Subject: A small personal centrifuge for our range

Hello,

We sell consumables to teaching and molecular biology labs. Our customers lose sample to droplets that cling inside tube lids, and they queue for the big centrifuge to spin them down. We'd like to offer a benchtop mini centrifuge for every workplace: load it, run it for a few seconds, switch it off. It needs no timer or display.

It takes six closed tubes of 1.5 or 2 ml (body 10.8 mm, collar 13 mm, 40 mm long, up to 3 g filled). Users load them in balanced sets. With all six in place and at nominal mains voltage, the tips should see at least 1,500 g.

Benches are crowded. Shut, and leaving out the cord, it may be 170 mm deep, 155 mm wide and 130 mm high, and weigh 0.8 kg. It runs from 120 V, 60 Hz outlets (NEMA 5-15). These sit close together, so the plug may be 30 mm wide at most, and we want nothing else lying on the bench.

Users wear gloves and have one hand free. Opening or shutting the cover should take no more than 15 N. It should open by at least 90 degrees and stay there, and the tubes must be visible while they spin. The drive must be off before the cover's front edge has risen 5 mm, and everything should stand still within 15 s of opening.

Tubes leak. The part that holds them must come off for washing without a tool. The rest is wiped with 70% ethanol, and a spilled 2 ml tube must not reach anything at mains voltage. Electrical safety is to UL 61010-1.

We expect to sell 20,000 a year, and need a works cost below 30 dollars.

Kind regards

## Design

**What the brief comes down to**

The force at the tips is the radius times the square of the speed, and the width limits the radius. The rest is safety: fingers, spills and mains share a box 155 mm wide. Heights below are above the bench.

**Reaching 1,500 g in 155 mm**

1. *Low-voltage DC motor.* An induction motor on 60 Hz can't pass 3,600 rpm (377 rad/s). For 1,500 g it needs a tip radius of 1,500 × 9.81 / 377² = 0.104 m, so the tubes alone would sweep 207 mm. A mains brush motor is fast enough, but brings mains voltage under the wet deck. A small 24 V brushed motor, run at 18.6 V, takes 0.27 A, or 5 W.

2. *Tubes at 45 degrees.* The six holes lie on a radius of 16.4 mm. Upright tubes there would need √(1,500 × 9.81 / 0.0164) = 947 rad/s, or 9,000 rpm, which is this motor's no-load speed at its full 24 V. Tilted by 45 degrees, the tips reach 16.4 + 37.35 × sin 45 = 42.8 mm. At an estimated 5,950 rpm (623 rad/s) that gives 1,690 g.

3. *No speed control.* The brief sets only a minimum force, so the cost aim rules out a controller. Air drag sets the speed, and lighter loads run faster: an estimated 6,700 rpm with two tubes.

4. *Transformer inside.* In a wall adapter the transformer alone would be 35 mm wide, and the outlets allow 30; a supply box in the cord would lie on the bench. The 10 VA transformer weighs 240 g and the motor 75 g. That leaves 485 g for the rest, so the shells are plastic, 2.2 mm thick.

**A rotor that comes off by hand**

5. *Cone, blade and claws.* A screwed knob would add pieces and could be left loose. Instead, a brass hub on the shaft centres the rotor on a 10 degree cone and turns it by a 1.6 mm blade in a 1.8 mm slot. Blade and slot ribs are pointed, so the rotor finds its place as it is lowered. Two claws moulded on the rotor click under the hub's 8.5 mm ridge. They are 1.35 mm thick at the root, bend by 0.5 mm over about 9.5 mm, and strain by 1.5 × 1.35 × 0.5 / 9.5² = 1.1%. Glass-filled nylon takes ethanol and breaks only at about 3%, but the claws' roots need a cycling test for years of washing.

6. *Soft motor mount.* The motor hangs from a steel plate on three rubber grommets. I estimate the critical speed at 9,600 rpm, above the 7,400 rpm of an empty rotor; a run-up has to confirm it.

**Opening with one gloved hand**

7. *Latch moulded with the housing.* A separate latch needs a pivot, a spring and their assembly. A springy arm in the front wall costs one slide in the mould. Pressing its pad down swings the catch off the dome's barb, which it grips by 0.8 mm. The pad lands on the notch's sill at about 8 N. The arm's upright part then carries 8 × 10.9 = 87 N mm on 17.2 × 1.1² / 6 = 3.5 mm³, or 25 MPa. ABS yields at about 40 MPa, so one press does no harm; fatigue over years of presses has yet to be worked out.

8. *The dome lifts itself.* A 2.5 N spring in the dome's post raises the freed front by about 6 mm, so the same hand can take it. The post sits in a tapered dimple with about 0.1 mm of play a side, which lines the barb up with the catch.

9. *Hinge to 100 degrees.* The dome's centre of mass passes over the pin at about 67 degrees, so its weight keeps it open, with the heels of its knuckles against stops on the housing.

**Fingers, flying tubes and spills**

10. *Clear polycarbonate dome.* With two tubes loaded (702 rad/s), a 3 g tube that breaks loose, its centre about 30 mm from the axis, flies at 702 × 0.030 = 21 m/s and carries about 0.7 J; an impact test must show that dome and latch contain it. Acrylic is clearer and cheaper, but brittle, and ethanol crazes it.

11. *Cut and brake.* A finger on the dome presses a microswitch in the motor's supply, which trips about 1.9 mm before the finger is home. Its other contact puts a resistor across the motor as a brake. A solenoid lock would keep the dome shut until standstill, but costs too much here.

12. *Spills meet walls, not gaskets.* A collar stands round the motor cover's hole under the rotor's floor. A 3.3 mm kerb under the cover's rim encloses the motor opening and screw holes. Below, a shroud round the motor leads leaks to slots in the floor. With a partition that rises to 30 mm, it keeps the live leads away from the motor and the board.

**How each piece is made**

At 20,000 a year, moulds pay for themselves.

- Housing: injection-moulded ABS V0, flame-rated because it encloses mains. Slides form the latch notch and the switch opening. The pin's bore comes from slots that open alternately up and down, so it needs no side core.
- Dome: injection-moulded PC, gated at the crown, with a slide for the barb.
- Rotor: injection-moulded PA6-GF30, gated on its axis for balance, with two slides for the claws.
- Motor cover and bottom plate: injection-moulded ABS V0, straight pulls with drafted walls.
- Hub: turned from C360 brass, with bore, ridge and cone in one chucking so that they run true.
- Motor plate: stamped from 1.52 mm galvanised steel.
- Hinge pin: cut from 420 stainless wire, knurled and then hardened, as 420 resists rust best in that state. A plain pin, tight by 0.03 mm a side, could turn and creep out, so the right end has a straight knurl. It is 3 mm long; beyond 3.1 mm its grooves would lead spills into the housing.
- Lid spring: coiled from 0.35 mm stainless 304 wire.
- Label: die-cut PVC film.
- Board: FR4, low voltage only. It carries the microswitch, a bridge rectifier and a 1000 µF capacitor, which lies flat: upright, its 20 mm would leave 0.3 mm under the deck. The brake resistor isn't drawn.
- Bought: motor, transformer, rocker switch, microswitch, rectifier, capacitor, fuse and holder, cord with plug, grommets, feet, screws, washers and cable tie.

**Order of assembly**

1. Press the hub on the shaft with the shaft's rear end backed. Add motor plate, screws and grommets.
2. Mount this group on the deck, then screw the motor cover on from below.
3. Snap in the rocker switch. Screw in the board with its microswitch, rectifier and capacitor.
4. Slide the cord's relief into the tail.
5. Fit transformer and fuse holder to the bottom plate, tie the live leads to a tower, and solder the wires. They are long enough for the plate to lie beside the housing.
6. Close with four screws; the front two also clamp the board. Stick on feet and label.
7. Click on the rotor.
8. Push the spring into the dome's post, set the dome between the lugs and press in the pin from the right, plain end first.

**Against the brief**

- Size: met, 154 × 138 × 117 mm of 170 × 155 × 130.
- Mass: met, about 650 g of 800.
- Six tubes: met, with 11.0 mm holes for 10.8 mm bodies.
- 1,500 g: to be tested. 1,690 g is expected, and the limit is reached at 5,600 rpm, only 6% below the estimated speed.
- Supply and plug: met, 120 V; the plug is 26 × 27 mm, within 30.
- Force on the cover: to be tested; estimated at 8 N to open and 12 N to shut.
- Opening angle: met, 100 degrees for the 90 asked, held by weight.
- Visible tubes: met; the dome is tinted but transparent.
- Drive off before 5 mm: to be tested. The switch's trip point lies at about 2.2 mm (1.9 mm at the finger, scaled to the front edge), and it lets go a little higher.
- Standstill in 15 s: to be tested.
- Rotor off without a tool: met; the pull is an estimated 16 N.
- Ethanol: to be tested on the dome and the ABS shells. Stronger solvents craze the dome.
- Spills and UL 61010-1: to be tested. The rocker switch, at mains voltage in the right wall, isn't sealed against a spill running down it, and needs a boot or a sealed type first.
- Cost: not costed; parts and labour must be priced against the 30 dollars. The missing speed control and lid lock, the moulded latch and claws, and the absence of gaskets serve it.

Hazards I don't accept:

- The dome can be opened while the rotor still coasts. The brake resistor has to be sized, and tested with six tubes, so that the rotor stands before a hand can reach it past the rising dome; if none manages that, the dome needs the solenoid lock despite its cost.
- Nothing detects an unbalanced load. Two 3 g tubes in neighbouring holes pull at 2 × cos 30° × 0.003 × 0.030 × 702² = 77 N on a machine that weighs 6.4 N, and three side by side about as hard. At the motor's boss, 15.5 mm below the tubes' centres, the 2.3 mm shaft would see 77 × 15.5 / 1.19 = 1,000 MPa, more than unhardened steel stands. So a vibration switch on the board must cut the motor well below that speed, at some cost, and shaft, claws and feet must be tested with both loads.

Weak spots that stay open:
- Running doesn't tighten the claws; the unbalanced runs must show that they hold.
- The latch notch and finger hole stay open to spills, at the low-voltage end; a wetted lid switch must still cut the drive.
- A 2 ml tube passes the motor cover at about 2.8 mm; the rotor's sway must stay below that.
- The hinge's heels are short. A 5 N push on the open dome's front edge, 130 mm from the pin, puts 5 × 130 / 4.6 = 141 N on them, and a little more on the pin. The stresses in heels, stops and lugs are still to be calculated.

The model that follows doesn't yet contain what the two hazards call for. I won't release it until the brake, the runs with two and three neighbouring tubes and the other open points above have all passed.

design.py (build123d, millimetres) builds the pieces and their assembly, and ends with product, the parts list, where each made piece names the folder of its shop programs. Its other words: bodies: what moves as one, the first standing still; joins: how the copies of a body hold; joints: a tree, each at 0 in the pose drawn; after: joints that move first; holds_by: the pair that keeps a setting, or hand, or load; flexible: thin and springy; stops: copies that meet at the end of a range; couples: gears, screws, belts and cables; followers: pushed along until they touch; springs: their two ends; cables: drawn only; order: each copy with the way it comes from, and how far; show: about six seconds of the product at work; comes_out: pulls right out; prop: only held or worked on; in_place: wound, tied or threaded where it sits; limbs: a latch, tab or flap that bends as part of its piece; yearly: how many are made in a year; spec: the ratings, loads, sizes and flows of such a product. Part 1 of 2:

FILE: design.py
"""Benchtop mini centrifuge: six tubes of 1.5 or 2 ml, 6000 rpm, 120 V. The origin lies on the bench under the rotor's axis."""
import math
from functools import cache

from build123d import *


WALL, INSIDE_ROUND = 2.2, 0.65
DRAFT, RIB_DRAFT = 1, 0.6
# Housing: levels, and its outline at the ledge (front, side and rear arcs, with round corners)
HEM_Z, LEDGE_Z, DECK_Z = 2, 52, 56
FLARE = 11.5  # lean of the walls
FRONT_Y, FRONT_R = -75.3, 210
REAR_Y, REAR_R = 51, 180
SIDE_X, SIDE_Y, SIDE_R = 59.5, 42, 275
FRONT_CORNER, REAR_CORNER = 16, 19
LEDGE_W, DECK_INSET, DECK_ROUND = 2.7, 6.7, 2.5
TAIL_X, TAIL_Y, TAIL_CORNER, TAIL_ROOT = 32, 58.5, 2.5, 19  # root: degrees round the rear corner
# Hinge
HINGE_Y, HINGE_Z = 55, 57.3
HINGE_R, HINGE_PLAY, OPENING = 3, 0.3, 100
MID_LUG_X, LUG_X0, LUG_X1, LUG_SLOT = 8.7, 23.1, 30.5, 3.6
LUG_END = 1.2  # end walls, notched from above, shut the lugs' core slots against spills
PIN_D, PIN_L, PIN_CHAMFER = 2, 60, 0.3
PIN_KNURL_L, PIN_GROOVE, PIN_GROOVES = 3, 0.2, 12  # a straight knurl on the right end bites into its lug, short of the slot into the housing
PIN_GRIP, PIN_PLAY = 0.06, 0.25  # tight in the lugs, free in the knuckles
HEEL_L, HEEL_DROP, STOP_T, WEB_T = 4.8, 1, 1.8, 4  # the knuckles' heels, the stops that they meet, and their webs
# Latch
NOTCH_W, SILL_Z, TAB_GAP = 19.2, 36.6, 1
TAB_ROOT_Y, TAB_Y, TAB_T, TAB_ROOT_T, TAB_ROUND = -69.4, -72.2, 1.1, 1.2, 2  # the tab's springy arm, round at root and knee
CATCH_Y, CATCH_Z, CATCH_W, CATCH_RAMP = -74.3, 43.1, 1.4, 3.4
PAD_Y, PAD_Z, PAD_T = -84, 38, WALL
TAB_BEND_Y, TAB_BEND_Z, TAB_SWING = -71.4, 49.3, 10.5  # the middle of the arm's bend, and its angle when the pad lands on the sill
TONGUE_W, TONGUE_Z = 16.4, 41.5
BARB_GRIP, BARB_PLAY, BARB_SLOPE = 0.8, 0.3, 7
# The dome's post, which centres the barb on the catch and holds the lifting spring, and its finger for the lid switch
POST_AT, POST_D, POST_BORE, POST_CORE = (25.5, -68.8), 5.8, 3.6, 2.6
POST_Z, DIMPLE_Z, DIMPLE_FLOOR_D, DIMPLE_D, LEAD_IN = 50, 49.5, 5.8, 7, 0.6
SPRING_D, SPRING_WIRE, SPRING_COILS, SPRING_L, SPRING_FREE = 3.4, 0.35, 12, 8.5, 15  # 2.5 N; it lifts the freed dome by 6
SPRING_GRIP, SPRING_SEAT_L = 0.08, 1  # its end coils wind in a little and are tight in the post
FINGER_Y, FINGER_INSET, FINGER_T, FINGER_W = -58, 3.5, 2, 4.6
FINGER_Z = 44.3
FINGER_HOLE, FINGER_HOLE_INSET = (4.4, 6.6), 4.1
# Dome: height, front, rear, half width, and how far the section has turned from the rim's outline into an ellipse
DOME_ROWS = [(LEDGE_Z, FRONT_Y, REAR_Y, SIDE_X, 0), (62, -73, 50.6, 57.9, 0.05), (71.5, -69.5, 49.8, 56, 0.13),
             (81, -64.5, 48, 53.3, 0.25), (91, -57, 44.5, 48.8, 0.4), (98.5, -49.5, 40.3, 43.3, 0.55),
             (105, -41, 34.5, 36.3, 0.68), (110.3, -31.5, 26.5, 28, 0.79), (114.2, -21.5, 16, 18, 0.88),
             (115.9, -15.3, 4.5, 10, 0.95), (116.4, -11.5, -7.5, 2, 1)]
PIP_D, PIP_H, LENS_D = 5, 0.7, 8
# Rotor
PLACES, TUBE_ANGLE, HOLE_R = 6, 45, 16.4
HOLE_D = 11  # tube 1.5 hole
ROTOR_WALL, FLOOR_R, FLOOR_Z = 2.5, 10.8, 83
RIM_R, RIM_Z, RIM_ROUND = 27.3, 95.5, 3.1
SKIRT_R, SKIRT_Z, SHOULDER_Z = 35.4, 83.5, 90.3
BOSS_D, BOSS_H, GATE_DIMPLE_D = 9.4, 2.2, 4.2
CRADLE_R, CRADLE_T, CRADLE_REACH = 27.5, 1.6, 14
# Hub: its cone centres the rotor, its pointed blade drives it, and its ridge holds it down
HUB_D, HUB_Z0, HUB_Z1, HUB_CHAMFER = 7.4, 60.5, 82, 0.3
CONE_Z, CONE_ANGLE = 73.5, 10
BLADE_T, BLADE_L, BLADE_LAND, BLADE_POINT = 1.6, 5, 0.1, 30
RIDGE_D, RIDGE_Z, RIDGE_LAND, RIDGE_LEAD, RIDGE_BACK = 8.5, 64.5, 0.4, 25, 40
HUB_BORE, HUB_BORE_L, HUB_DRILL, HUB_DRILL_L, BORE_CHAMFER = 2.28, 9.3, 2.15, 10, 0.2
# The rotor's socket: a cone with a crossed slot between four pointed ribs, and a sleeve parted into two guards and two claws, which vents it
SLEEVE_D, SLEEVE_BORE, SLEEVE_Z, ROOF_Z = 11.2, 8.7, 62.5, 82.4
SLOT_W, SLOT_Z, SLOT_FLARE = 1.8, 79.2, 35
GUARD_W, CLAW_W, CLAW_Z, CLAW_ROUND, CLAW_SWING = 5.6, 4.4, 74, 0.5, 3.5
BEAD_GRIP, BEAD_PRELOAD, BEAD_LAND = 0.5, 0.08, 0.3  # the claws open by the grip over the ridge, and stay open by the preload
# Motor cover and label
COVER_R, COVER_LIP, COVER_TOP_R, COVER_Z, COVER_WALL = 36.5, 1, 19, 73.5, 2
COVER_HOLE, COVER_SCREW_R = 14.5, 23.5
COLLAR_T, COLLAR_H, KERB_R, KERB_T, KERB_H = 1.5, 4, 30.9, 1.3, 3.3  # against spills, round the cover's hole and on the deck under its rim
LABEL_T, LABEL_EDGE = 0.2, [(45, -9.5), (42.7, -22), (34.7, -38.3), (21, -53.3), (0, -61.3)]
# Motor of frame 385 on three grommets
MOTOR_D, MOTOR_L, MOTOR_CAP, MOTOR_TAG_X, MOTOR_TAG_L = 27.7, 37.8, 5.5, 9.1, 5
SHAFT_D, SHAFT_L, MOTOR_BOSS_D, MOTOR_BOSS_H = 2.3, 12, 10, 2
MOTOR_SCREWS, MOTOR_SCREW_HOLE, MOUNT_BORE = [(-8, 0), (8, 0)], 2.8, MOTOR_BOSS_D + 0.1
MOUNT_T, MOUNT_R, MOUNT_LOBE, MOTOR_HOLE = 1.52, 21, 6.8, 30
SHROUD_T, SHROUD_Z = 1.2, 15
GROMMET_HOLE, GROMMET_BORE, GROMMET_D, GROMMET_FLANGE, GROMMET_SQUEEZE = 8, 5, 12, 1.8, 0.3
MOTOR_Z = DECK_Z + GROMMET_FLANGE - GROMMET_SQUEEZE
SPIGOT_Z = MOTOR_Z + MOUNT_T + GROMMET_FLANGE - GROMMET_SQUEEZE
WASHER_D, WASHER_BORE, WASHER_T = 9, 3.2, 0.8  # ISO 7093 M3, wider than the plate's hole
# Bottom plate and screws
PLATE_Z, PLATE_PLAY = 3, 0.3
PLATE_TOP, CEILING_Z = PLATE_Z + WALL, DECK_Z - WALL
SCREW_D, PILOT_D, CLEAR_D, SCREW_BOSS_D = 2.9, 2.4, 3.2, 6
FRONT_SCREWS, REAR_SCREWS = [(-22, -58), (22, -58)], [(-42, 30), (42, 30)]
TOWER_D, TOWER_WALL, REAR_TOWER_Z = 9.6, 1.6, 41
FEET, FOOT_D, FOOT_H = [(-31, -71), (31, -71), (-54, 40), (54, 40)], 12, 3.5
RIB_T, RIB_H, MID_RIB_Y, PARTITION_Z = 1.2, 3, -22, 30
# Rocker switch, 21 x 15 in a cut-out of 19.2 x 13
ROCKER_Y, ROCKER_Z, ROCKER_CUT, ROCKER_RIM, ROCKER_TILT = -7.7, 25, (19.2, 13), 2, 14
ROCKER_R, ROCKER_SKIRT, ROCKER_WELL = 7.6, 3, (15.8, 10.8)
ROCKER_DEPTH, ROCKER_TAG_T, ROCKER_TAG_W, ROCKER_TAG_L, ROCKER_TAGS = 12.5, 0.8, 4.8, 7.5, (0, 7)
# Its click: a sprung, greased plunger in the rocker's stem slides over the fulcrum of the contact blade, and tips it like a seesaw
STEM_D, STEM_L, STEM_BORE, PLUNGER_D, PLUNGER_L, PLUNGER_STROKE = 3.8, 8.8, 2.5, 2.4, 6, 0.8
CLICK_D, CLICK_WIRE, CLICK_COILS, CLICK_L, CLICK_FREE = 2.3, 0.3, 9, 6, 8.5
SEESAW_Z, SEESAW_TILT, SEESAW_T, SEESAW_W, SEESAW_TAIL, SEESAW_ARM = -10, 10, 0.5, 4.4, 4, 6.2
SEESAW_NOTCH, FULCRUM_EAR = (1.2, 0.7), (0.8, 1.2)
CONTACT_X, CONTACT_D, CONTACT_H, CONTACT_LIP = 5.4, 1.4, 0.3, 4
# Circuit board and the lid switch on it
BOARD_Z, BOARD_T, BOARD_SCREW = 31.9, 1.6, (0, -36)
BOARD_TOP = BOARD_Z + BOARD_T
BOARD_OUTLINE = [(-35.5, -68), (28, -68), (28, -31), (-48.5, -31)]
AC_PADS, MOTOR_PADS = [(-16, -35), (-11.8, -35)], [(-37, -35), (-32.8, -35)]
RECTIFIER_AT, RECTIFIER_D, RECTIFIER_H = (-14, -46), 9, 5.5
CAPACITOR_AT, CAPACITOR_D, CAPACITOR_L, CAPACITOR_BEND = (6, -45), 12.5, 20, 2  # it lies along x; bend: from its end to its leads
LEAD_T, LEAD_L, LEAD_PITCH, LEAD_HOLE = 0.7, 3.5, 5, 1.2
SWITCH_Y, SWITCH_INSET, SWITCH_PINS, SWITCH_PIN_HOLE = -44.4, 4.4, (-8, 0.8, 8), 1.5
LEVER_AT, LEVER_L, LEVER_T, LEVER_FREE, LEVER_PRESSED = (-8.6, 10.5), 25, 0.3, 12.5, 0.5
# the lever trips at 5 degrees, 1.9 before the finger is home, and past 2 degrees it bends, clear of its case; drawn straight
# Transformer of size EI 42 x 20, the mains fuse and the tie for the live leads
TRAFO_Y, TRAFO_Z, TRAFO_CORE, TRAFO_COIL = 36.5, 12.2, (43, 21, 35), (27, 35, 22)
TRAFO_EAR_X, TRAFO_EAR_T, TRAFO_TAG_X, TRAFO_TAG_Y, TRAFO_TAG_L = 27, 0.8, 7, 14.5, 5
TRAFO_SCREWS = [(-TRAFO_EAR_X, TRAFO_Y), (TRAFO_EAR_X, TRAFO_Y)]
FUSE_AT, FUSE_BASE, FUSE_AXIS, FUSE_TAG_Y = (44, 14), (9, 24, 1.6), 7.5, 14
TIE_Z, TIE_D, TIE_W, TIE_T, TIE_HEAD = 26, 12.6, 2.5, 1, (3.6, 5, 4.7)
# Cord
CORD_D, CORD_Z = 6.2, 12
RELIEF_NECK, RELIEF_W, RELIEF_L, RELIEF_PITCH, RELIEF_IN = 9, 14, 25, 4.2, 5
PLUG_AT, PLUG_W, PLUG_H, PLUG_L = (-130, 262), 26, 27, 46
# Standard tube 1.5 ml, a balanced pair
TUBE_D, TUBE_RIM, TUBE_RIM_T, TUBE_L, TUBE_CONE, TUBE_STANDOFF = 10.8, 13, 1.2, 39.5, 18, 0.95

UP, DOWN = (Align.CENTER, Align.CENTER, Align.MIN), (Align.CENTER, Align.CENTER, Align.MAX)
HOLE_Z = FLOOR_Z + (HOLE_R - FLOOR_R)  # the dish rises at 45 degrees
CROWN = Vector(0, (DOME_ROWS[-1][1] + DOME_ROWS[-1][2]) / 2, DOME_ROWS[-1][0])
GROMMETS = [p.position for p in PolarLocations(MOUNT_R, 3, 90)]
COVER_SCREWS = [p.position for p in PolarLocations(COVER_SCREW_R, 3, 30)]
KNUCKLE_X0, KNUCKLE_X1 = MID_LUG_X + HINGE_PLAY, LUG_X0 - HINGE_PLAY
SEESAW_TOP = ROCKER_TAG_T / 2 + SEESAW_T
# from the rocker's pivot to the centre of the plunger's nose, and the height of its back, at rest on the tipped blade
NOSE_REACH = ((ROCKER_RIM / 2 - SEESAW_Z) * math.cos(math.radians(SEESAW_TILT)) - SEESAW_TOP - PLUNGER_D / 2) / math.cos(math.radians(ROCKER_TILT + SEESAW_TILT))
PLUNGER_Z = PLUNGER_L - PLUNGER_D / 2 - NOSE_REACH


def tan(angle):
    return math.tan(math.radians(angle))


def flare(z):
    """How far the housing's wall stands outside the ledge's outline at height z."""
    return (LEDGE_Z - z) * tan(FLARE)


def on_side(y, inset, z, hand=1):
    """A place inside the right (1) or left (-1) side arc, its x axis pointing outward."""
    a = math.asin((y - SIDE_Y) / SIDE_R)
    x = SIDE_X - SIDE_R + (SIDE_R - inset) * math.cos(a)
    return Location((hand * x, SIDE_Y + (SIDE_R - inset) * math.sin(a), z), (0, 0, 90 - hand * (90 - math.degrees(a))))


ROCKER_PLACE = on_side(ROCKER_Y, -flare(ROCKER_Z), ROCKER_Z) * Rot(0, 90 - FLARE, 0) * Rot(0, 0, 180)
SEESAW_ON = Pos(Z=SEESAW_Z) * Rot(0, -SEESAW_TILT, 0)  # in the rocker's frame
SWITCH_PLACE = on_side(SWITCH_Y, SWITCH_INSET, BOARD_TOP, -1) * Rot(0, 0, 90)
FUSE_PLACE = Pos(*FUSE_AT, TRAFO_Z) * Rot(0, 0, -90)
RELIEF_PLACE = Pos(0, TAIL_Y + flare(CORD_Z), CORD_Z)
PLUG_PLACE = Pos(*PLUG_AT, PLUG_H / 2) * Rot(0, 90, 0) * Rot(0, 0, 90)
HOLE_PLACES = [Rot(0, 0, 360 / PLACES * k) * Pos(HOLE_R, 0, HOLE_Z) * Rot(0, -TUBE_ANGLE, 0) for k in range(PLACES)]


@cache
def outline(grow=0, tail=False):
    """The ledge's outline, grown all round; with the tail that carries hinge and cord, or without."""
    with BuildSketch() as plan:
        with Locations((0, FRONT_Y + FRONT_R)):
            Circle(FRONT_R + grow)
        with Locations((0, REAR_Y - REAR_R)):
            Circle(REAR_R + grow, mode=Mode.INTERSECT)
        for hand in (1, -1):
            with Locations(Pos(hand * (SIDE_X - SIDE_R), SIDE_Y) * Rot(Z=90)):
                Circle(SIDE_R + grow, mode=Mode.INTERSECT)
        fillet(plan.vertices().group_by(Axis.Y)[0], FRONT_CORNER + grow)
        fillet(plan.vertices().group_by(Axis.Y)[-1], REAR_CORNER + grow)
        if tail:  # its sides are hollow arcs that run out of the rear corners
            corner = plan.edges().filter_by(lambda e: e.center().Y > SIDE_Y - 10).sort_by(Axis.X)[-1].arc_center
            out = Vector(0, 1).rotate(Axis.Z, -TAIL_ROOT)
            root, end = corner + out * (REAR_CORNER + grow), (TAIL_X + 0.8 * grow, TAIL_Y + grow)
            with BuildLine():
                TangentArc(root, end, tangent=out.rotate(Axis.Z, 90))
                Line(end, (0, end[1]))
                Polyline(root, corner, (0, corner.Y))
                mirror(about=Plane.YZ)
            make_face()
            fillet(plan.vertices().group_by(Axis.Y)[-1], TAIL_CORNER + 0.2 * grow)
    return plan.sketch.face()


def flared(z0, z1, inset=0, tail=True):
    """The housing's body between two heights, taken in by inset."""
    return loft([Pos(Z=z) * outline(flare(z) - inset, tail) for z in (z0, z1)], ruled=True, mode=Mode.PRIVATE)


@cache
def housing_body(inset=0):
    """The housing's solid form; taken in by a wall it is the room inside."""
    with BuildPart() as body:
        add(flared(HEM_Z - inset, LEDGE_Z - inset, inset / math.cos(math.radians(FLARE))))
        shift = inset * tan(22.5)
        loft([Pos(Z=z - inset) * outline(-step - shift) for z, step in ((LEDGE_Z, LEDGE_W), (DECK_Z, DECK_INSET))], ruled=True)
        fillet(body.faces().sort_by(Axis.Z)[-1].edges(), INSIDE_ROUND if inset else DECK_ROUND)
        if inset:
            fillet(body.faces().filter_by(Plane.XY).sort_by(Axis.Z)[1].outer_wire().edges(), INSIDE_ROUND)
    return body.part


def pin_slot(x0, x1, d, way):
    """A slot that ends round the hinge pin and opens upward (1) or downward (-1). Slots from both sides make the bore."""
    depth = 8
    with BuildPart() as slot:
        with BuildSketch(Plane.YZ.offset(x0)):
            with Locations((HINGE_Y, HINGE_Z)):
                Circle(d / 2)
                mouth = d / 2 + depth * tan(DRAFT)
                Polygon(*[(-d / 2, 0), (d / 2, 0), (mouth, way * depth), (-mouth, way * depth)][::way], align=None)
        extrude(amount=x1 - x0)
    return slot.part


def lug_slots(way):
    """Each lug's ends open upward, so that the pin plugs the slot between them, which opens into the housing."""
    a, b, middle = LUG_X0 + LUG_END, LUG_X1 - LUG_SLOT, MID_LUG_X - LUG_END
    spans = [(middle, MID_LUG_X + 0.1), (LUG_X0 - 0.1, a), (b, LUG_X1 + 0.2)] if way > 0 else [(a, b)]
    spans += [(-x1, -x0) for x0, x1 in spans] + ([] if way > 0 else [(-middle, middle)])
    return [pin_slot(*span, PIN_D - PIN_GRIP, way) for span in spans]


def knuckle_slots(way):
    """The ends open upward, so that the open dome bears on the pin close to the lugs."""
    a, b = KNUCKLE_X0 + HINGE_R, KNUCKLE_X1 - HINGE_R
    spans = [(a, b)] if way < 0 else [(KNUCKLE_X0 - 0.1, a), (b, KNUCKLE_X1 + 0.1)]
    return [pin_slot(*span, PIN_D + PIN_PLAY, way) for x0, x1 in spans for span in ((x0, x1), (-x1, -x0))]


def bevel_z(y):
    """The height of the deck's front bevel, which the tab's arm carries on."""
    return LEDGE_Z + y - FRONT_Y - LEDGE_W


def tab_back():
    """The inner face of the release tab, from its root down, as (y, z)."""
    y, thick = TAB_Y + TAB_T, TAB_ROOT_T * math.sqrt(2)
    knee = bevel_z(y) - thick
    return [(y + CEILING_Z - knee, CEILING_Z), (y, knee), (y - (knee - PAD_Z) * tan(DRAFT), PAD_Z)]


def make_tab():
    """The springy arm with catch and thumb pad, moulded with the housing. Below the catch it is thick and doesn't bend."""
    half, face, rise = NOTCH_W / 2 - TAB_GAP, CATCH_Y + CATCH_W, (TAB_Y - PAD_Y) * tan(DRAFT)
    root, inner_knee, heel = tab_back()
    knee, ramp = (TAB_Y, bevel_z(TAB_Y)), (TAB_Y - (inner_knee[1] - CATCH_Z - CATCH_RAMP) * tan(DRAFT), CATCH_Z + CATCH_RAMP)
    with BuildPart() as tab:
        with BuildSketch(Plane.YZ) as side:
            Polygon((root[0] + TAB_ROUND, CEILING_Z), (TAB_ROOT_Y, bevel_z(TAB_ROOT_Y)), knee, ramp, (CATCH_Y, CATCH_Z + 0.4), (CATCH_Y, CATCH_Z),
                    (face, CATCH_Z), (face, PAD_Z + PAD_T), (PAD_Y + 1.2, PAD_Z + PAD_T - rise), (PAD_Y, PAD_Z + 0.7), (PAD_Y, PAD_Z + rise),
                    heel, inner_knee, root, align=None)
            for corner, radius in ((root, TAB_ROUND), (inner_knee, TAB_ROUND), (knee, TAB_ROUND + TAB_T), (ramp, TAB_ROUND),
                                   ((face, CATCH_Z), 0.3), ((face, PAD_Z + PAD_T), INSIDE_ROUND)):
                fillet(side.vertices().sort_by_distance(corner)[0], radius)
        extrude(amount=half, both=True)
        with BuildSketch(Plane.XY.offset(SILL_Z)):
            with Locations((0, CATCH_Y)):
                Ellipse(half, CATCH_Y - PAD_Y - 0.1)
                Rectangle(NOTCH_W, 10, align=(Align.CENTER, Align.MIN))
        extrude(amount=DECK_Z - SILL_Z, mode=Mode.INTERSECT)
    return tab.part


def boss(at, z0, z1, d=SCREW_BOSS_D, pilot=PILOT_D):
    """A boss from its root at z0 to its end at z1, cored to the root; as a rule for a thread-forming screw."""
    with BuildPart() as post:
        high, grow = abs(z1 - z0), abs(z1 - z0) * tan(RIB_DRAFT)
        with Locations(Plane((*tuple(at)[:2], z1), z_dir=(0, 0, z0 - z1))):
            Cone(d / 2, d / 2 + grow, high, align=UP)
            Cone(pilot / 2, pilot / 2 - grow, high, align=UP, mode=Mode.SUBTRACT)
    return post.part


def rocker_opening():
    # under the bezel the lower and rear faces open outward, so that a slide draws along x
    slant = (WALL + 0.4) * tan(FLARE + DRAFT)
    with BuildPart() as opening:
        for z, more in ((-WALL - 0.2, 0), (0.2, slant)):
            with BuildSketch(ROCKER_PLACE * Pos(-more / 2, -more / 2, z)):
                Rectangle(ROCKER_CUT[0] + more, ROCKER_CUT[1] + more)
        loft()
    return opening.part


def cord_notch(play=0):
    """The notch in the tail's wall that the relief slides into from below."""
    top, half = CORD_Z + RELIEF_NECK / 2, RELIEF_NECK / 2 - play
    with BuildPart() as notch:
        with BuildSketch(Plane.XZ.offset(-TAIL_Y)):
            Polygon((-half - top * tan(DRAFT), 0), (half + top * tan(DRAFT), 0), (half, top), (-half, top), align=None)
        extrude(amount=-15)
    return notch.part


@cache
def make_housing():
    with BuildPart() as housing:
        add(housing_body())
        add(housing_body(WALL), mode=Mode.SUBTRACT)
        # hinge lugs
        for x0, x1 in ((-LUG_X1, -LUG_X0), (-MID_LUG_X, MID_LUG_X), (LUG_X0, LUG_X1)):
            with BuildPart() as lug:
                with BuildSketch(Plane.XY.offset(LEDGE_Z)):
                    with Locations(((x0 + x1) / 2, HINGE_Y)):
                        Rectangle(x1 - x0, 2 * HINGE_R + 0.3)
                extrude(amount=HINGE_Z + HINGE_R - LEDGE_Z, taper=DRAFT)
                fillet(lug.edges().filter_by(Axis.X).group_by(Axis.Z)[-1].sort_by(Axis.Y)[0], HINGE_R - 0.5)
                fillet(lug.edges().filter_by(Axis.X).group_by(Axis.Z)[-1].sort_by(Axis.Y)[-1], HINGE_R / 2)
                for end in lug.faces().filter_by(lambda f: abs(f.center().X) > LUG_X1 - 0.5):
                    fillet(end.edges().filter_by(lambda e: e.center().Z > LEDGE_Z + 1), 1)
        add(lug_slots(1) + lug_slots(-1), mode=Mode.SUBTRACT)
        # stops for the knuckles' heels
        swing = math.radians(OPENING)
        stop_y = HINGE_Y + HEEL_L * math.cos(swing) - HEEL_DROP * math.sin(swing)
        with BuildSketch(Plane.XY.offset(LEDGE_Z)):
            with Locations(*[(hand * (KNUCKLE_X0 + KNUCKLE_X1) / 2, stop_y) for hand in (1, -1)]):
                Rectangle(KNUCKLE_X1 - KNUCKLE_X0 - 1.4, STOP_T, align=(Align.CENTER, Align.MAX))
        extrude(amount=2, taper=DRAFT)
        # notch and release tab
        with Locations((0, TAB_ROOT_Y, SILL_Z)):
            Box(NOTCH_W, 15, 25, align=(Align.CENTER, Align.MAX, Align.MIN), mode=Mode.SUBTRACT)
            Box(NOTCH_W, 3, CEILING_Z - SILL_Z, align=(Align.CENTER, Align.MIN, Align.MIN), mode=Mode.SUBTRACT)  # no step at the arm's root
        with Locations(*[(hand * (NOTCH_W - TAB_GAP) / 2, TAB_ROOT_Y, DECK_Z) for hand in (1, -1)]):  # the slots beside it end round
            Hole(TAB_GAP / 2, WALL)
        add(make_tab())
        # dimple for the dome's post, and hole for its finger
        with BuildPart():
            with Locations((*POST_AT, DIMPLE_Z - 1.8)):
                Cone(DIMPLE_FLOOR_D / 2 + 1.7, DIMPLE_D / 2 + 1.7, 8, align=UP)
            add(housing_body(WALL / 2), mode=Mode.INTERSECT)
        with Locations((*POST_AT, DIMPLE_Z)):
            Cone(DIMPLE_FLOOR_D / 2, DIMPLE_D / 2, DECK_Z - DIMPLE_Z, align=UP, mode=Mode.SUBTRACT)
        add(finger_hole(), mode=Mode.SUBTRACT)
        # motor opening, spigots for the grommets, holes for the cover's screws
        for at in GROMMETS:
            add(boss(at, DECK_Z, SPIGOT_Z, GROMMET_BORE - 0.1, 2))
        with Locations((0, 0, DECK_Z)):
            Hole(MOTOR_HOLE / 2, WALL)
            with Locations(*GROMMETS):
                Hole(1, WALL)
            with Locations(*COVER_SCREWS):
                Hole(CLEAR_D / 2, WALL)
        # the kerb, which also centres the cover, and a shroud that parts the motor from the mains and leads drips to the floor
        add(boss((0, 0), DECK_Z, DECK_Z + KERB_H, 2 * KERB_R, 2 * (KERB_R - KERB_T)))
        shroud_bore = MOTOR_HOLE + 2 * (CEILING_Z - SHROUD_Z) * tan(RIB_DRAFT)
        add(boss((0, 0), CEILING_Z, SHROUD_Z, shroud_bore + 2 * SHROUD_T, shroud_bore))
        # bosses for board and bottom plate
        for at in (*FRONT_SCREWS, BOARD_SCREW):
            add(boss(at, CEILING_Z, BOARD_TOP))
        for at in REAR_SCREWS:
            add(boss(at, CEILING_Z, REAR_TOWER_Z))
        add([rocker_opening(), cord_notch()], mode=Mode.SUBTRACT)
    return housing.part


def finger_hole():
    with BuildPart() as hole:
        with BuildSketch(on_side(FINGER_Y, FINGER_HOLE_INSET, DECK_Z, -1)):
            Rectangle(*FINGER_HOLE)
        extrude(amount=LEDGE_Z - WALL - 0.1 - DECK_Z, taper=DRAFT)
    return hole.part


@cache
def dome_body(inset=0):
    """The dome's solid form, lofted through its rows; taken in by a wall it is the room inside."""
    rim = outline(-inset).outer_wire()
    start = rim.param_at_point((0, REAR_Y - inset, 0))
    box = rim.bounding_box()
    unit = [Vector(2 * p.X / box.size.X, 2 * (p.Y - box.center().Y) / box.size.Y) for p in rim.positions([(start + k / 60) % 1 for k in range(60)])]
    sections = []
    for k, (z, front, rear, half, blend) in enumerate(DOME_ROWS):
        below, above = DOME_ROWS[max(k - 1, 0)], DOME_ROWS[min(k + 1, len(DOME_ROWS) - 1)]
        lean = math.atan2(below[3] - above[3], above[0] - below[0]) if k else 0
        step = inset * math.cos(lean)
        shape = [p * (1 - blend) + p.normalized() * blend for p in unit]
        points = [((half - step) * p.X, (front + rear) / 2 + ((rear - front) / 2 - step) * p.Y, z - inset * math.sin(lean)) for p in shape]
        sections.append(Wire(Edge.make_spline(points, periodic=True, parameters=list(range(61)))))
    return Solid.make_loft(sections)


def tongue_y(z):
    """The outer face of the latch tongue, which carries on the dome's slope."""
    return FRONT_Y - 0.1 - flare(z)


@cache
def make_dome():
    finger, root = on_side(FINGER_Y, FINGER_INSET, LEDGE_Z, -1), 25
    post = boss(POST_AT, LEDGE_Z + root, LEDGE_Z, POST_D, POST_CORE)
    with BuildPart() as room:
        add(dome_body(WALL))
        add(post, mode=Mode.SUBTRACT)  # the post and the finger's root grow out of the wall
        with BuildSketch(finger * Pos(1, 0, root)):
            Rectangle(FINGER_T + 2 + 2 * root * tan(DRAFT), FINGER_W + 2 * root * tan(DRAFT))
        extrude(amount=-root, taper=DRAFT, mode=Mode.SUBTRACT)
        with Locations(CROWN - (0, 0, WALL + 0.8)):  # lens under the gate
            Cone(LENS_D / 2 - 2, LENS_D / 2 + 1, 1.2, align=UP, mode=Mode.SUBTRACT)
    with BuildPart() as dome:
        add(dome_body())
        add(room.part, mode=Mode.SUBTRACT)
        with Locations(CROWN - (0, 0, 0.5)):
            Cone(PIP_D / 2 + 0.1, PIP_D / 2, PIP_H + 0.5, align=UP)
        with Locations((*POST_AT, POST_Z)):
            Cylinder(POST_D / 2, LEDGE_Z - POST_Z, align=UP)
        chamfer(dome.faces().sort_by(Axis.Z)[0].edges(), LEAD_IN)
        with Locations((*POST_AT, DIMPLE_Z)):  # bore and seat for the lifting spring
            Cone(POST_BORE / 2 + 0.05, POST_BORE / 2 - 0.05, SPRING_L - SPRING_SEAT_L, align=UP, mode=Mode.SUBTRACT)
            Cylinder((SPRING_D - SPRING_GRIP) / 2, SPRING_L, align=UP, mode=Mode.SUBTRACT)
        with BuildSketch(finger):
            Rectangle(FINGER_T, FINGER_W)
        extrude(amount=FINGER_Z - LEDGE_Z, taper=DRAFT)
        chamfer(dome.faces().sort_by(Axis.Z)[0].edges(), LEAD_IN)
        # latch tongue with its barb, whose top falls away as the pressed catch does
        barb_y, barb_z = CATCH_Y + BARB_GRIP, CATCH_Z - BARB_PLAY
        inner = tongue_y(barb_z) + WALL
        tip, foot = [(y, barb_z - (y - CATCH_Y) * tan(BARB_SLOPE)) for y in (barb_y, inner)]
        with BuildPart():
            with BuildSketch(Plane.YZ):
                Polygon((tongue_y(LEDGE_Z), LEDGE_Z), (tongue_y(TONGUE_Z), TONGUE_Z), (barb_y - 0.5, TONGUE_Z), (barb_y, tip[1] - 0.4),
                        tip, foot, (tongue_y(LEDGE_Z) + WALL, LEDGE_Z), align=None)
            extrude(amount=TONGUE_W / 2, both=True)
            with BuildSketch(Plane.XZ.offset(-TAB_ROOT_Y)) as blade:
                Polygon((-TONGUE_W / 2 + 0.6, TONGUE_Z), (TONGUE_W / 2 - 0.6, TONGUE_Z), (TONGUE_W / 2, LEDGE_Z), (-TONGUE_W / 2, LEDGE_Z), align=None)
                fillet(blade.vertices().group_by(Axis.Y)[0], 1.5)
            extrude(amount=10, mode=Mode.INTERSECT)
        # knuckles, each on a web from the rear wall
        with BuildPart() as knuckle:
            with BuildSketch(Plane.YZ.offset(KNUCKLE_X0)):
                Polygon((REAR_Y - WALL, LEDGE_Z), (REAR_Y - 0.1, LEDGE_Z), (REAR_Y, HINGE_Z - WEB_T / 2), (HINGE_Y, HINGE_Z - WEB_T / 2),
                        (HINGE_Y, HINGE_Z + WEB_T / 2), (REAR_Y - 2.4, HINGE_Z + WEB_T / 2), align=None)
                with Locations((HINGE_Y, HINGE_Z)):
                    Circle(HINGE_R)
                    Polygon((0, -HEEL_DROP), (HEEL_L, -HEEL_DROP), (HEEL_L, 0.6), (1.1, 2.7), align=None)
            extrude(amount=KNUCKLE_X1 - KNUCKLE_X0)
            mirror(about=Plane.YZ)
            add(knuckle_slots(1) + knuckle_slots(-1), mode=Mode.SUBTRACT)
    return dome.part


def rotor_section():
    """Half the rotor's section: its upper face from the axis to the skirt's edge, then its underside back."""
    w, slope = ROTOR_WALL, math.atan2(SHOULDER_Z - SKIRT_Z - 0.7, SKIRT_R - RIM_R)
    knee, crest = w * tan(22.5), FLOOR_R + RIM_Z - FLOOR_Z
    upper = [(0, FLOOR_Z + BOSS_H), (BOSS_D / 2 - 0.5, FLOOR_Z + BOSS_H), (BOSS_D / 2 + 0.5, FLOOR_Z), (FLOOR_R, FLOOR_Z), (crest, RIM_Z),
             (RIM_R - 0.2, RIM_Z), (RIM_R, SHOULDER_Z), (SKIRT_R, SKIRT_Z + 0.7), (SKIRT_R, SKIRT_Z)]
    lower = [(SKIRT_R - 2.7, SKIRT_Z), (RIM_R - 2.1, SKIRT_Z + (SKIRT_R - RIM_R - 0.6) * math.tan(slope)), (RIM_R - 2.3, RIM_Z - w - 0.4),
             (crest + knee - 0.4, RIM_Z - w - 0.4), (FLOOR_R + knee, FLOOR_Z - w),
             (SLEEVE_D / 2 + (FLOOR_Z - w - SLEEVE_Z) * tan(RIB_DRAFT), FLOOR_Z - w), (SLEEVE_D / 2, SLEEVE_Z), (0, SLEEVE_Z)]
    return upper, lower


def cone_r(z):
    """The radius of the seat that hub and rotor share."""
    return HUB_D / 2 - (z - CONE_Z) * tan(CONE_ANGLE)


def socket():
    """The room for the hub. Two flared slots cross in its cone, and leave four ribs whose points turn the blade in from any angle."""
    bore, flared_z = SLEEVE_BORE / 2, SLOT_Z - (SLEEVE_BORE - SLOT_W) / 2 / tan(SLOT_FLARE)
    bead, bead_z = RIDGE_D / 2 - BEAD_GRIP, RIDGE_Z - (BEAD_GRIP - BEAD_PRELOAD) / tan(RIDGE_BACK)
    with BuildPart() as room:
        with BuildSketch(Plane.XZ):
            Polygon((0, SLEEVE_Z), (bore, SLEEVE_Z), (bore - (CONE_Z - SLEEVE_Z) * tan(RIB_DRAFT), CONE_Z - 0.3),
                    (cone_r(CONE_Z + 0.3), CONE_Z + 0.3), (cone_r(ROOF_Z), ROOF_Z), (0, ROOF_Z), align=None)
        revolve(axis=Axis.Z)
        with BuildPart(mode=Mode.INTERSECT):
            for plane in (Plane.XZ, Plane.YZ):
                with BuildSketch(plane):
                    Polygon((0, 0), (bore + 1, 0), (bore, flared_z), (SLOT_W / 2, SLOT_Z), (SLOT_W / 2 - 0.04, ROOF_Z), (0, ROOF_Z), align=None)
                    mirror(about=Plane.YZ)
                extrude(amount=SLEEVE_D, both=True)
        with GridLocations(GUARD_W + SLEEVE_D, 0, 2, 1):  # beside the guards the sleeve is open
            Box(SLEEVE_D, SLEEVE_D, CLAW_Z, align=UP)
        with BuildSketch(Plane.XZ) as claws:  # their beads press under the hub's ridge, and draw the rotor onto the cone
            Polygon((bead + (bead_z - BEAD_LAND - SLEEVE_Z) * tan(RIDGE_LEAD), SLEEVE_Z), (SLEEVE_D, SLEEVE_Z), (SLEEVE_D, CLAW_Z + 1),
                    (bead, CLAW_Z + 1), (bead, CLAW_Z), (bore, CLAW_Z), (bore, bead_z + (bore - bead) / tan(RIDGE_BACK)),
                    (bead, bead_z), (bead, bead_z - BEAD_LAND), align=None)
            fillet(claws.vertices().sort_by_distance((bore, CLAW_Z))[0], CLAW_ROUND)
            mirror(about=Plane.YZ)
        extrude(amount=CLAW_W / 2, both=True, mode=Mode.SUBTRACT)
    return room.part


@cache
def make_rotor():
    upper, lower = rotor_section()
    with BuildPart() as rotor:
        with BuildSketch(Plane.XZ) as section:
            Polygon(*(upper + lower)[::-1], align=None)
            fillet(section.vertices().group_by(Axis.Y)[-1].sort_by(Axis.X)[-1], RIM_ROUND - 0.5)
            fillet(section.vertices().group_by(Axis.Y)[-1].sort_by(Axis.X)[0], RIM_ROUND - 0.5)
            corners = [Vector(p) for p in (*upper[2:4], upper[6], *lower[1:6])]
            fillet(section.vertices().filter_by(lambda v: Vector(v) in corners), INSIDE_ROUND)
            # a ring under the skirt, which the holes notch into cradles for the spinning tubes
            with Locations((CRADLE_R, SKIRT_Z)):
                Trapezoid(CRADLE_T + 0.2, 5, 90 - DRAFT, rotation=180, align=(Align.CENTER, Align.MAX))
        revolve(axis=Axis.Z)
        with Locations(*[place * Pos(Z=1.2) for place in HOLE_PLACES]):
            Cylinder(HOLE_D / 2, CRADLE_REACH + 1.2, align=DOWN, mode=Mode.SUBTRACT)
        with Locations((0, 0, FLOOR_Z + BOSS_H)):  # dimple where the sprue is drilled off
            Cone(0, GATE_DIMPLE_D / 2, GATE_DIMPLE_D / 2 / tan(59), align=DOWN, mode=Mode.SUBTRACT)
        add(socket(), mode=Mode.SUBTRACT)
    return rotor.part


def hub_outline():
    """The hub's turned outside from its foot up, as (r, z)."""
    r, crest = HUB_D / 2, RIDGE_D / 2
    return [(r - HUB_CHAMFER, HUB_Z0), (r, HUB_Z0 + HUB_CHAMFER), (r, RIDGE_Z - (crest - r) / tan(RIDGE_BACK)), (crest, RIDGE_Z),
            (crest, RIDGE_Z + RIDGE_LAND), (r, RIDGE_Z + RIDGE_LAND + (crest - r) / tan(RIDGE_LEAD)), (r, CONE_Z), (cone_r(HUB_Z1), HUB_Z1)]


def make_hub():
    with BuildPart() as hub:
        with BuildSketch(Plane.XZ):
            Polygon((0, HUB_Z0), *hub_outline(), (0, HUB_Z1), align=None)
        revolve(axis=Axis.Z)
        with BuildSketch(Plane.YZ):  # the blade and its point
            with Locations((0, HUB_Z1)):
                Polygon((BLADE_LAND / 2, 0), (BLADE_T / 2, (BLADE_LAND - BLADE_T) / 2 / tan(BLADE_POINT)), (BLADE_T / 2, -BLADE_L),
                        (HUB_D, -BLADE_L), (HUB_D, 0), align=None)
            mirror(about=Plane.YZ)
        extrude(amount=HUB_D, both=True, mode=Mode.SUBTRACT)
        with BuildSketch(Plane.XZ):  # reamed 0.02 under the shaft, and pressed on to a gauge while the shaft's rear end is backed
            with Locations((0, HUB_Z0)):
                Polygon((0, 0), (HUB_BORE / 2 + BORE_CHAMFER, 0), (HUB_BORE / 2, BORE_CHAMFER), (HUB_BORE / 2, HUB_BORE_L), (HUB_DRILL / 2, HUB_BORE_L),
                        (HUB_DRILL / 2, HUB_DRILL_L), (0, HUB_DRILL_L + HUB_DRILL / 2 / tan(59)), align=None)
        revolve(axis=Axis.Z, mode=Mode.SUBTRACT)
    return hub.part


def cover_body(inset=0):
    """The motor cover's solid form; taken in by a wall it is the room inside."""
    shift = inset * tan(22.5)
    with BuildPart() as body:
        with BuildSketch(Plane.XZ) as section:
            Polygon((0, DECK_Z), (COVER_R - inset, DECK_Z), (COVER_R - inset - 0.05, DECK_Z + max(COVER_LIP - shift, 0.2)),
                    (COVER_TOP_R - shift, COVER_Z - inset), (0, COVER_Z - inset), align=None)
            fillet(section.vertices().group_by(Axis.Y)[-1].sort_by(Axis.X)[-1], 4 - inset)
        revolve(axis=Axis.Z)
    return body.part


def make_motor_cover():
    with BuildPart() as cover:
        add(cover_body())
        add(cover_body(COVER_WALL), mode=Mode.SUBTRACT)
        for at in COVER_SCREWS:
            add(boss(at, COVER_Z, DECK_Z) & cover_body(COVER_WALL / 2))
        Hole(COVER_HOLE / 2)
        collar_bore = COVER_HOLE + 2 * COLLAR_H * tan(RIB_DRAFT)  # the rotor's floor roofs this collar
        add(boss((0, 0), COVER_Z, COVER_Z + COLLAR_H, collar_bore + 2 * COLLAR_T, collar_bore))
    return cover.part


def make_lid_spring():  # as fitted
    with BuildPart() as spring:
        Cylinder(SPRING_D / 2, SPRING_L, align=UP)
        Hole(SPRING_D / 2 - SPRING_WIRE)
    return spring.part


def make_motor_plate():
    with BuildPart() as plate:
        with BuildSketch() as blank:
            RegularPolygon(MOUNT_R + 2 * MOUNT_LOBE, 3, rotation=90)
            fillet(blank.vertices(), MOUNT_LOBE)
            Circle(MOUNT_BORE / 2, mode=Mode.SUBTRACT)
            with Locations(*MOTOR_SCREWS):
                Circle(MOTOR_SCREW_HOLE / 2, mode=Mode.SUBTRACT)
            with Locations(*GROMMETS):
                Circle(GROMMET_HOLE / 2, mode=Mode.SUBTRACT)
        extrude(amount=MOUNT_T)
    return plate.part


def tower(at, top, inset=0):
    """A hollow post of the bottom plate, which takes a case screw up to its boss; with inset, the bore in it."""
    radius, high = TOWER_D / 2 - inset, top - inset * WALL / TOWER_WALL - PLATE_Z
    return Pos(*at, PLATE_Z) * Cone(radius + high * tan(DRAFT), radius, high, align=UP, mode=Mode.PRIVATE)


TOWERS = [(at, BOARD_Z) for at in FRONT_SCREWS] + [(at, REAR_TOWER_Z) for at in REAR_SCREWS]


@cache
def make_bottom_plate():
    edge = WALL / math.cos(math.radians(FLARE)) + PLATE_PLAY
    with BuildPart() as plate:
        add(flared(PLATE_Z, PLATE_TOP + RIB_H, edge))
        with BuildPart(mode=Mode.SUBTRACT):  # the tray inside the rim, less the ribs
            loft([Pos(Z=z) * outline(flare(PLATE_TOP + RIB_H) - edge - RIB_T - step, True) for z, step in ((PLATE_TOP, 0.1), (PLATE_TOP + RIB_H, 0))], ruled=True)
            with BuildSketch(Plane.XY.offset(PLATE_TOP)):
                with Locations((0, FRONT_SCREWS[0][1]), (0, MID_RIB_Y), (0, REAR_SCREWS[0][1])):
                    Rectangle(160, RIB_T + 0.1)
                with Locations(*[(x, 0) for x, _ in FRONT_SCREWS]):
                    Rectangle(RIB_T + 0.1, 200)
            extrude(amount=RIB_H, taper=DRAFT, mode=Mode.SUBTRACT)
        with BuildPart():  # a partition between the mains leads and the board
            with BuildSketch(Plane.XY.offset(PARTITION_Z)):
                with Locations((0, MID_RIB_Y)):
                    Rectangle(SIDE_X + 10, RIB_T, align=(Align.MIN, Align.CENTER))
            extrude(amount=PLATE_TOP - PARTITION_Z, taper=-RIB_DRAFT)
            add(flared(PLATE_Z, PARTITION_Z, edge + RIB_T / 2), mode=Mode.INTERSECT)
        with Locations((0, TAIL_Y + 5, PLATE_TOP)):  # room for the relief's inner flange
            Box(RELIEF_W + 2, 12, 6, align=UP, mode=Mode.SUBTRACT)
        # the tongue that shuts the cord's notch and holds the relief up
        seat = CORD_Z - RELIEF_NECK / 2
        with BuildPart():
            with BuildSketch(Plane.YZ):
                rear = [(TAIL_Y + flare(z), z) for z in (PLATE_Z, seat)]
                Polygon((rear[0][0] - 2 * edge, PLATE_Z), *rear, (rear[1][0] - 1.7, seat), (rear[0][0] - 2.7, PLATE_TOP), (rear[0][0] - 2 * edge, PLATE_TOP), align=None)
            extrude(amount=RELIEF_NECK, both=True)
            add(cord_notch(PLATE_PLAY), mode=Mode.INTERSECT)
        add([tower(at, top) for at, top in TOWERS])
        add([tower(at, top, TOWER_WALL) for at, top in TOWERS], mode=Mode.SUBTRACT)
        with Locations(*[at for at, _ in TOWERS]):
            Hole(CLEAR_D / 2)
        with Locations(*[(*at, PLATE_TOP) for at in (*TRAFO_SCREWS, FUSE_AT)]):
            Cone(SCREW_BOSS_D / 2 + 0.1, SCREW_BOSS_D / 2, TRAFO_Z - PLATE_TOP, align=UP)
        with BuildSketch(Plane.XY.offset(TRAFO_Z)):  # saddles under the transformer's core
            with Locations(*[(hand * (TRAFO_CORE[0] / 2 - 2.5), TRAFO_Y) for hand in (1, -1)]):
                Rectangle(RIB_T, TRAFO_CORE[1])
        extrude(amount=PLATE_TOP - TRAFO_Z, taper=-RIB_DRAFT)
        with BuildSketch(FUSE_PLACE * Pos((FUSE_BASE[0] + RIB_T) / 2 + 0.2, 0, FUSE_BASE[2])):  # a fence that keeps the fuse holder from turning
            Rectangle(RIB_T, FUSE_BASE[1])
        extrude(amount=PLATE_TOP - TRAFO_Z - FUSE_BASE[2], taper=-RIB_DRAFT)
        with Locations(*[(*at, TRAFO_Z) for at in (*TRAFO_SCREWS, FUSE_AT)]):
            Hole(PILOT_D / 2, TRAFO_Z - PLATE_TOP + 0.8)
        with Locations(*[(*at, FOOT_H) for at in FEET]):
            Cylinder(FOOT_D / 2 + 0.2, 1, align=DOWN, mode=Mode.SUBTRACT)
        with BuildSketch(Plane.XY.offset(PLATE_Z)):  # cooling slots under motor and transformer
            with Locations((0, -8), (0, 14), (0, 42)):
                with GridLocations(5, 0, 7, 1):
                    SlotOverall(16, 1.6, rotation=90)
        extrude(amount=WALL, mode=Mode.SUBTRACT)
    return plate.part


def make_hinge_pin():
    with BuildPart() as pin:
        Cylinder(PIN_D / 2, PIN_L, rotation=(0, 90, 0))
        chamfer(pin.edges().filter_by(GeomType.CIRCLE), PIN_CHAMFER)
        with BuildSketch(Plane.YZ.offset(PIN_L / 2 - PIN_KNURL_L)):  # the knurl's grooves
            with PolarLocations(PIN_D / 2, PIN_GROOVES):
                Rectangle(PIN_GROOVE, PIN_GROOVE, rotation=45)
        extrude(amount=PIN_KNURL_L, mode=Mode.SUBTRACT)
    return pin.part


def make_label():
    with BuildPart() as label:
        with BuildSketch():
            with BuildLine():
                edge = Spline(*LABEL_EDGE, *[(-x, y) for x, y in LABEL_EDGE[-2::-1]])
                Line(edge @ 1, edge @ 0)
            make_face()
            Circle(COVER_R + 0.3, mode=Mode.SUBTRACT)
        extrude(amount=LABEL_T)
    return label.part


def switch_pins():
    """Where the lid switch's pins (common, normally open, normally closed) go through the board."""
    return [tuple((SWITCH_PLACE * Pos(x, 0)).position)[:2] for x in SWITCH_PINS]


def make_board():
    with BuildPart() as board:
        with BuildSketch() as blank:
            Polygon(*BOARD_OUTLINE, align=None)
            fillet(blank.vertices(), 2)
            with Locations(*FRONT_SCREWS, BOARD_SCREW):
                Circle(CLEAR_D / 2, mode=Mode.SUBTRACT)
            with Locations(*switch_pins()):
                Circle(SWITCH_PIN_HOLE / 2, mode=Mode.SUBTRACT)
            with Locations(RECTIFIER_AT):
                with GridLocations(LEAD_PITCH, LEAD_PITCH, 2, 2):
                    Circle(LEAD_HOLE / 2, mode=Mode.SUBTRACT)
            with Locations((CAPACITOR_AT[0] - CAPACITOR_BEND, CAPACITOR_AT[1])):
                with GridLocations(0, LEAD_PITCH, 1, 2):
                    Circle(LEAD_HOLE / 2, mode=Mode.SUBTRACT)
        extrude(amount=BOARD_T)
    return board.part

# Bought parts

def make_motor():
    with BuildPart() as motor:
        Cylinder(MOTOR_D / 2, MOTOR_L - MOTOR_CAP, align=DOWN)
        fillet(motor.edges().sort_by(Axis.Z)[-1], 0.9)
        Cylinder(MOTOR_D / 2 - 0.5, MOTOR_L, align=DOWN)
        Cylinder(MOTOR_BOSS_D / 2, MOTOR_BOSS_H, align=UP)
        Cylinder(SHAFT_D / 2 + 0.02, 6, mode=Mode.SUBTRACT)
        with Locations((0, 0, -MOTOR_L)):
            Cylinder(MOTOR_BOSS_D / 2, MOTOR_TAG_L / 2, align=DOWN)
            with Locations((-MOTOR_TAG_X, 0), (MOTOR_TAG_X, 0)):
                Box(0.4, 2.8, MOTOR_TAG_L, align=DOWN)
        with Locations(*MOTOR_SCREWS):
            Cylinder(1.25, 6, mode=Mode.SUBTRACT)
    return motor.part


def make_motor_shaft():  # only the end that stands out of the can
    with BuildPart() as shaft:
        with Locations((0, 0, SHAFT_L)):
            Cylinder(SHAFT_D / 2, SHAFT_L + 2.9, align=DOWN)
        chamfer(shaft.edges().sort_by(Axis.Z)[-1], 0.2)
    return shaft.part


def make_grommet():
    with BuildPart() as grommet:
        with Locations((0, 0, -GROMMET_FLANGE), (0, 0, MOUNT_T)):
            Cylinder(GROMMET_D / 2, GROMMET_FLANGE, align=UP)
        fillet(grommet.edges().filter_by(GeomType.CIRCLE), 0.7)
        Cylinder(GROMMET_HOLE / 2, MOUNT_T, align=UP)
        Hole(GROMMET_BORE / 2)
    return grommet.part


def make_cable_tie():
    with BuildPart() as tie:
        Cylinder(TIE_D / 2 + TIE_T, TIE_W)
        with Locations((TIE_D / 2 + TIE_HEAD[0] / 2, 0)):
            Box(*TIE_HEAD)
        Hole(TIE_D / 2)
    return tie.part


def make_washer():
    with BuildPart() as washer:
        Cylinder(WASHER_D / 2, WASHER_T, align=UP)
        Hole(WASHER_BORE / 2)
    return washer.part


def make_screw(d, length, head, high, point):
    """A pan head screw with a cross recess; point: the length of its tapered tip."""
    with BuildPart() as screw:
        with BuildSketch(Plane.XZ):
            tip = d / 2 - min(point, 0.4 * d)
            Polygon((0, -length), (tip, -length), (d / 2, point - length), (d / 2, 0), (head / 2, 0), (head / 2, high / 2), (head / 3, high), (0, high), align=None)
        revolve(axis=Axis.Z)
        with BuildSketch(Plane.XY.offset(high)):
            for turn in (0, 90):
                Rectangle(d, d / 4, rotation=turn)
        extrude(amount=-0.6 * high, mode=Mode.SUBTRACT)
    return screw.part


def make_foot():
    with BuildPart() as foot:
        Cone(FOOT_D / 2 - 0.8, FOOT_D / 2, FOOT_H, align=UP)
        fillet(foot.edges().sort_by(Axis.Z)[0], 1.1)
    return foot.part


def make_rocker_frame():
    long, wide = ROCKER_CUT
    tilt = math.radians(SEESAW_TILT)
    stop = ROCKER_RIM / 2 - ROCKER_R * math.sin(math.asin(ROCKER_SKIRT / ROCKER_R) + math.radians(ROCKER_TILT))
    floor = SEESAW_Z + ROCKER_TAG_T / 2 * math.cos(tilt) - SEESAW_ARM * math.sin(tilt)
    with BuildPart() as frame:
        with BuildSketch():
            RectangleRounded(21, 15, 1)
        extrude(amount=ROCKER_RIM)
        chamfer(frame.faces().sort_by(Axis.Z)[-1].edges(), 0.4)
        Box(long - 0.4, wide - 0.3, ROCKER_DEPTH, align=DOWN)
        with BuildSketch(Plane.XZ):  # snap wedges
            Polygon((long / 2 - 0.3, -8), (long / 2 + 0.5, -WALL - 0.5), (long / 2 - 0.3, -WALL + 0.1), align=None)
            mirror(about=Plane.YZ)
        extrude(amount=2.8, both=True)
        with Locations((0, 0, ROCKER_RIM)):  # the well's ledges stop the rocker, and the floor between them the open blade
            Box(*ROCKER_WELL, ROCKER_RIM - stop, align=DOWN, mode=Mode.SUBTRACT)
            Box(ROCKER_WELL[0], ROCKER_TAG_W, ROCKER_RIM - floor, align=DOWN, mode=Mode.SUBTRACT)
        with Locations((0, 0, ROCKER_RIM / 2)):
            Cylinder(0.65, 12.2, rotation=(90, 0, 0), mode=Mode.SUBTRACT)
        with Locations(*[(x, 0, -ROCKER_DEPTH) for x in ROCKER_TAGS]):
            Box(ROCKER_TAG_T, ROCKER_TAG_W, ROCKER_TAG_L, align=DOWN)
        # the middle tag ends as the blade's fulcrum; the outer one runs up the end wall and bends over the blade's contact; drawn in one with the frame
        with BuildSketch(Plane.XZ):
            SlotCenterPoint((0, floor), (0, SEESAW_Z), ROCKER_TAG_T)
        extrude(amount=ROCKER_TAG_W / 2, both=True)
        with Locations(SEESAW_ON * Pos(CONTACT_X - CONTACT_D / 2, 0, SEESAW_TOP + CONTACT_H)):
            Box(CONTACT_LIP, ROCKER_TAG_W, ROCKER_TAG_T, align=(Align.MIN, Align.CENTER, Align.MIN))
        with Locations((0, 0, SEESAW_Z)):  # the fulcrum's ears stand in the blade's notches
            with GridLocations(0, ROCKER_TAG_W - FULCRUM_EAR[0], 1, 2):
                Box(ROCKER_TAG_T, *FULCRUM_EAR, align=UP)
    return frame.part


def make_rocker():
    """About its pivot, in mid position."""
    with BuildPart() as rocker:
        with BuildSketch(Plane.XZ):
            Circle(ROCKER_R)
            with Locations((0, 19)):
                Circle(16.2, mode=Mode.SUBTRACT)
            with Locations((0, -ROCKER_SKIRT)):
                Rectangle(16, 6, align=(Align.CENTER, Align.MAX), mode=Mode.SUBTRACT)
        extrude(amount=5.2, both=True)
        Cylinder(0.6, 12.1, rotation=(90, 0, 0))
        Cylinder(STEM_D / 2, STEM_L, align=DOWN)  # the stem guides the plunger and seats its spring
        with Locations((0, 0, PLUNGER_Z + CLICK_L)):
            Cylinder(STEM_BORE / 2, CLICK_L + PLUNGER_L, align=DOWN, mode=Mode.SUBTRACT)
    return rocker.part


def make_rocker_spring():  # as fitted
    with BuildPart() as spring:
        Cylinder(CLICK_D / 2, CLICK_L, align=UP)
        Hole(CLICK_D / 2 - CLICK_WIRE)
    return spring.part


def make_rocker_plunger():  # its origin lies in its back, under the spring
    with BuildPart() as plunger:
        Cylinder(PLUNGER_D / 2, PLUNGER_L - PLUNGER_D / 2, align=DOWN)
        with Locations((0, 0, PLUNGER_D / 2 - PLUNGER_L)):
            Sphere(PLUNGER_D / 2)
    return plunger.part


def make_contact_blade():  # level, about the centre of its fulcrum's round edge
    with BuildPart() as blade:
        with BuildSketch(Plane.XY.offset(SEESAW_TOP)):
            with Locations((-SEESAW_TAIL, 0)):
                Rectangle(SEESAW_TAIL + SEESAW_ARM, SEESAW_W, align=(Align.MIN, Align.CENTER))
            with GridLocations(0, SEESAW_W - SEESAW_NOTCH[1], 1, 2):
                Rectangle(*SEESAW_NOTCH, mode=Mode.SUBTRACT)
        extrude(amount=-SEESAW_T)
        with Locations((CONTACT_X, 0, SEESAW_TOP)):
            Cylinder(CONTACT_D / 2, CONTACT_H, align=UP)
    return blade.part


def make_lid_switch():
    with BuildPart() as case:
        Box(19.8, 6.4, 10.2, align=UP)
        chamfer(case.edges().filter_by(Axis.Y), 0.4)
        with Locations((-4.75, 0, 2.9), (4.75, 0, 2.9)):
            Cylinder(1.2, 6.4, rotation=(90, 0, 0), mode=Mode.SUBTRACT)
        with Locations((LEVER_AT[0], 0, LEVER_AT[1])):
            Cylinder(0.65, 3.8, rotation=(90, 0, 0), mode=Mode.SUBTRACT)
        with Locations(*[(x, 0) for x in SWITCH_PINS]):
            Box(0.5, 1.2, 3.5, align=DOWN)
    return case.part


def make_rectifier():
    with BuildPart() as rectifier:
        Cylinder(RECTIFIER_D / 2, RECTIFIER_H, align=UP)
        with GridLocations(LEAD_PITCH, LEAD_PITCH, 2, 2):
            Box(LEAD_T, LEAD_T, LEAD_L, align=DOWN)
    return rectifier.part
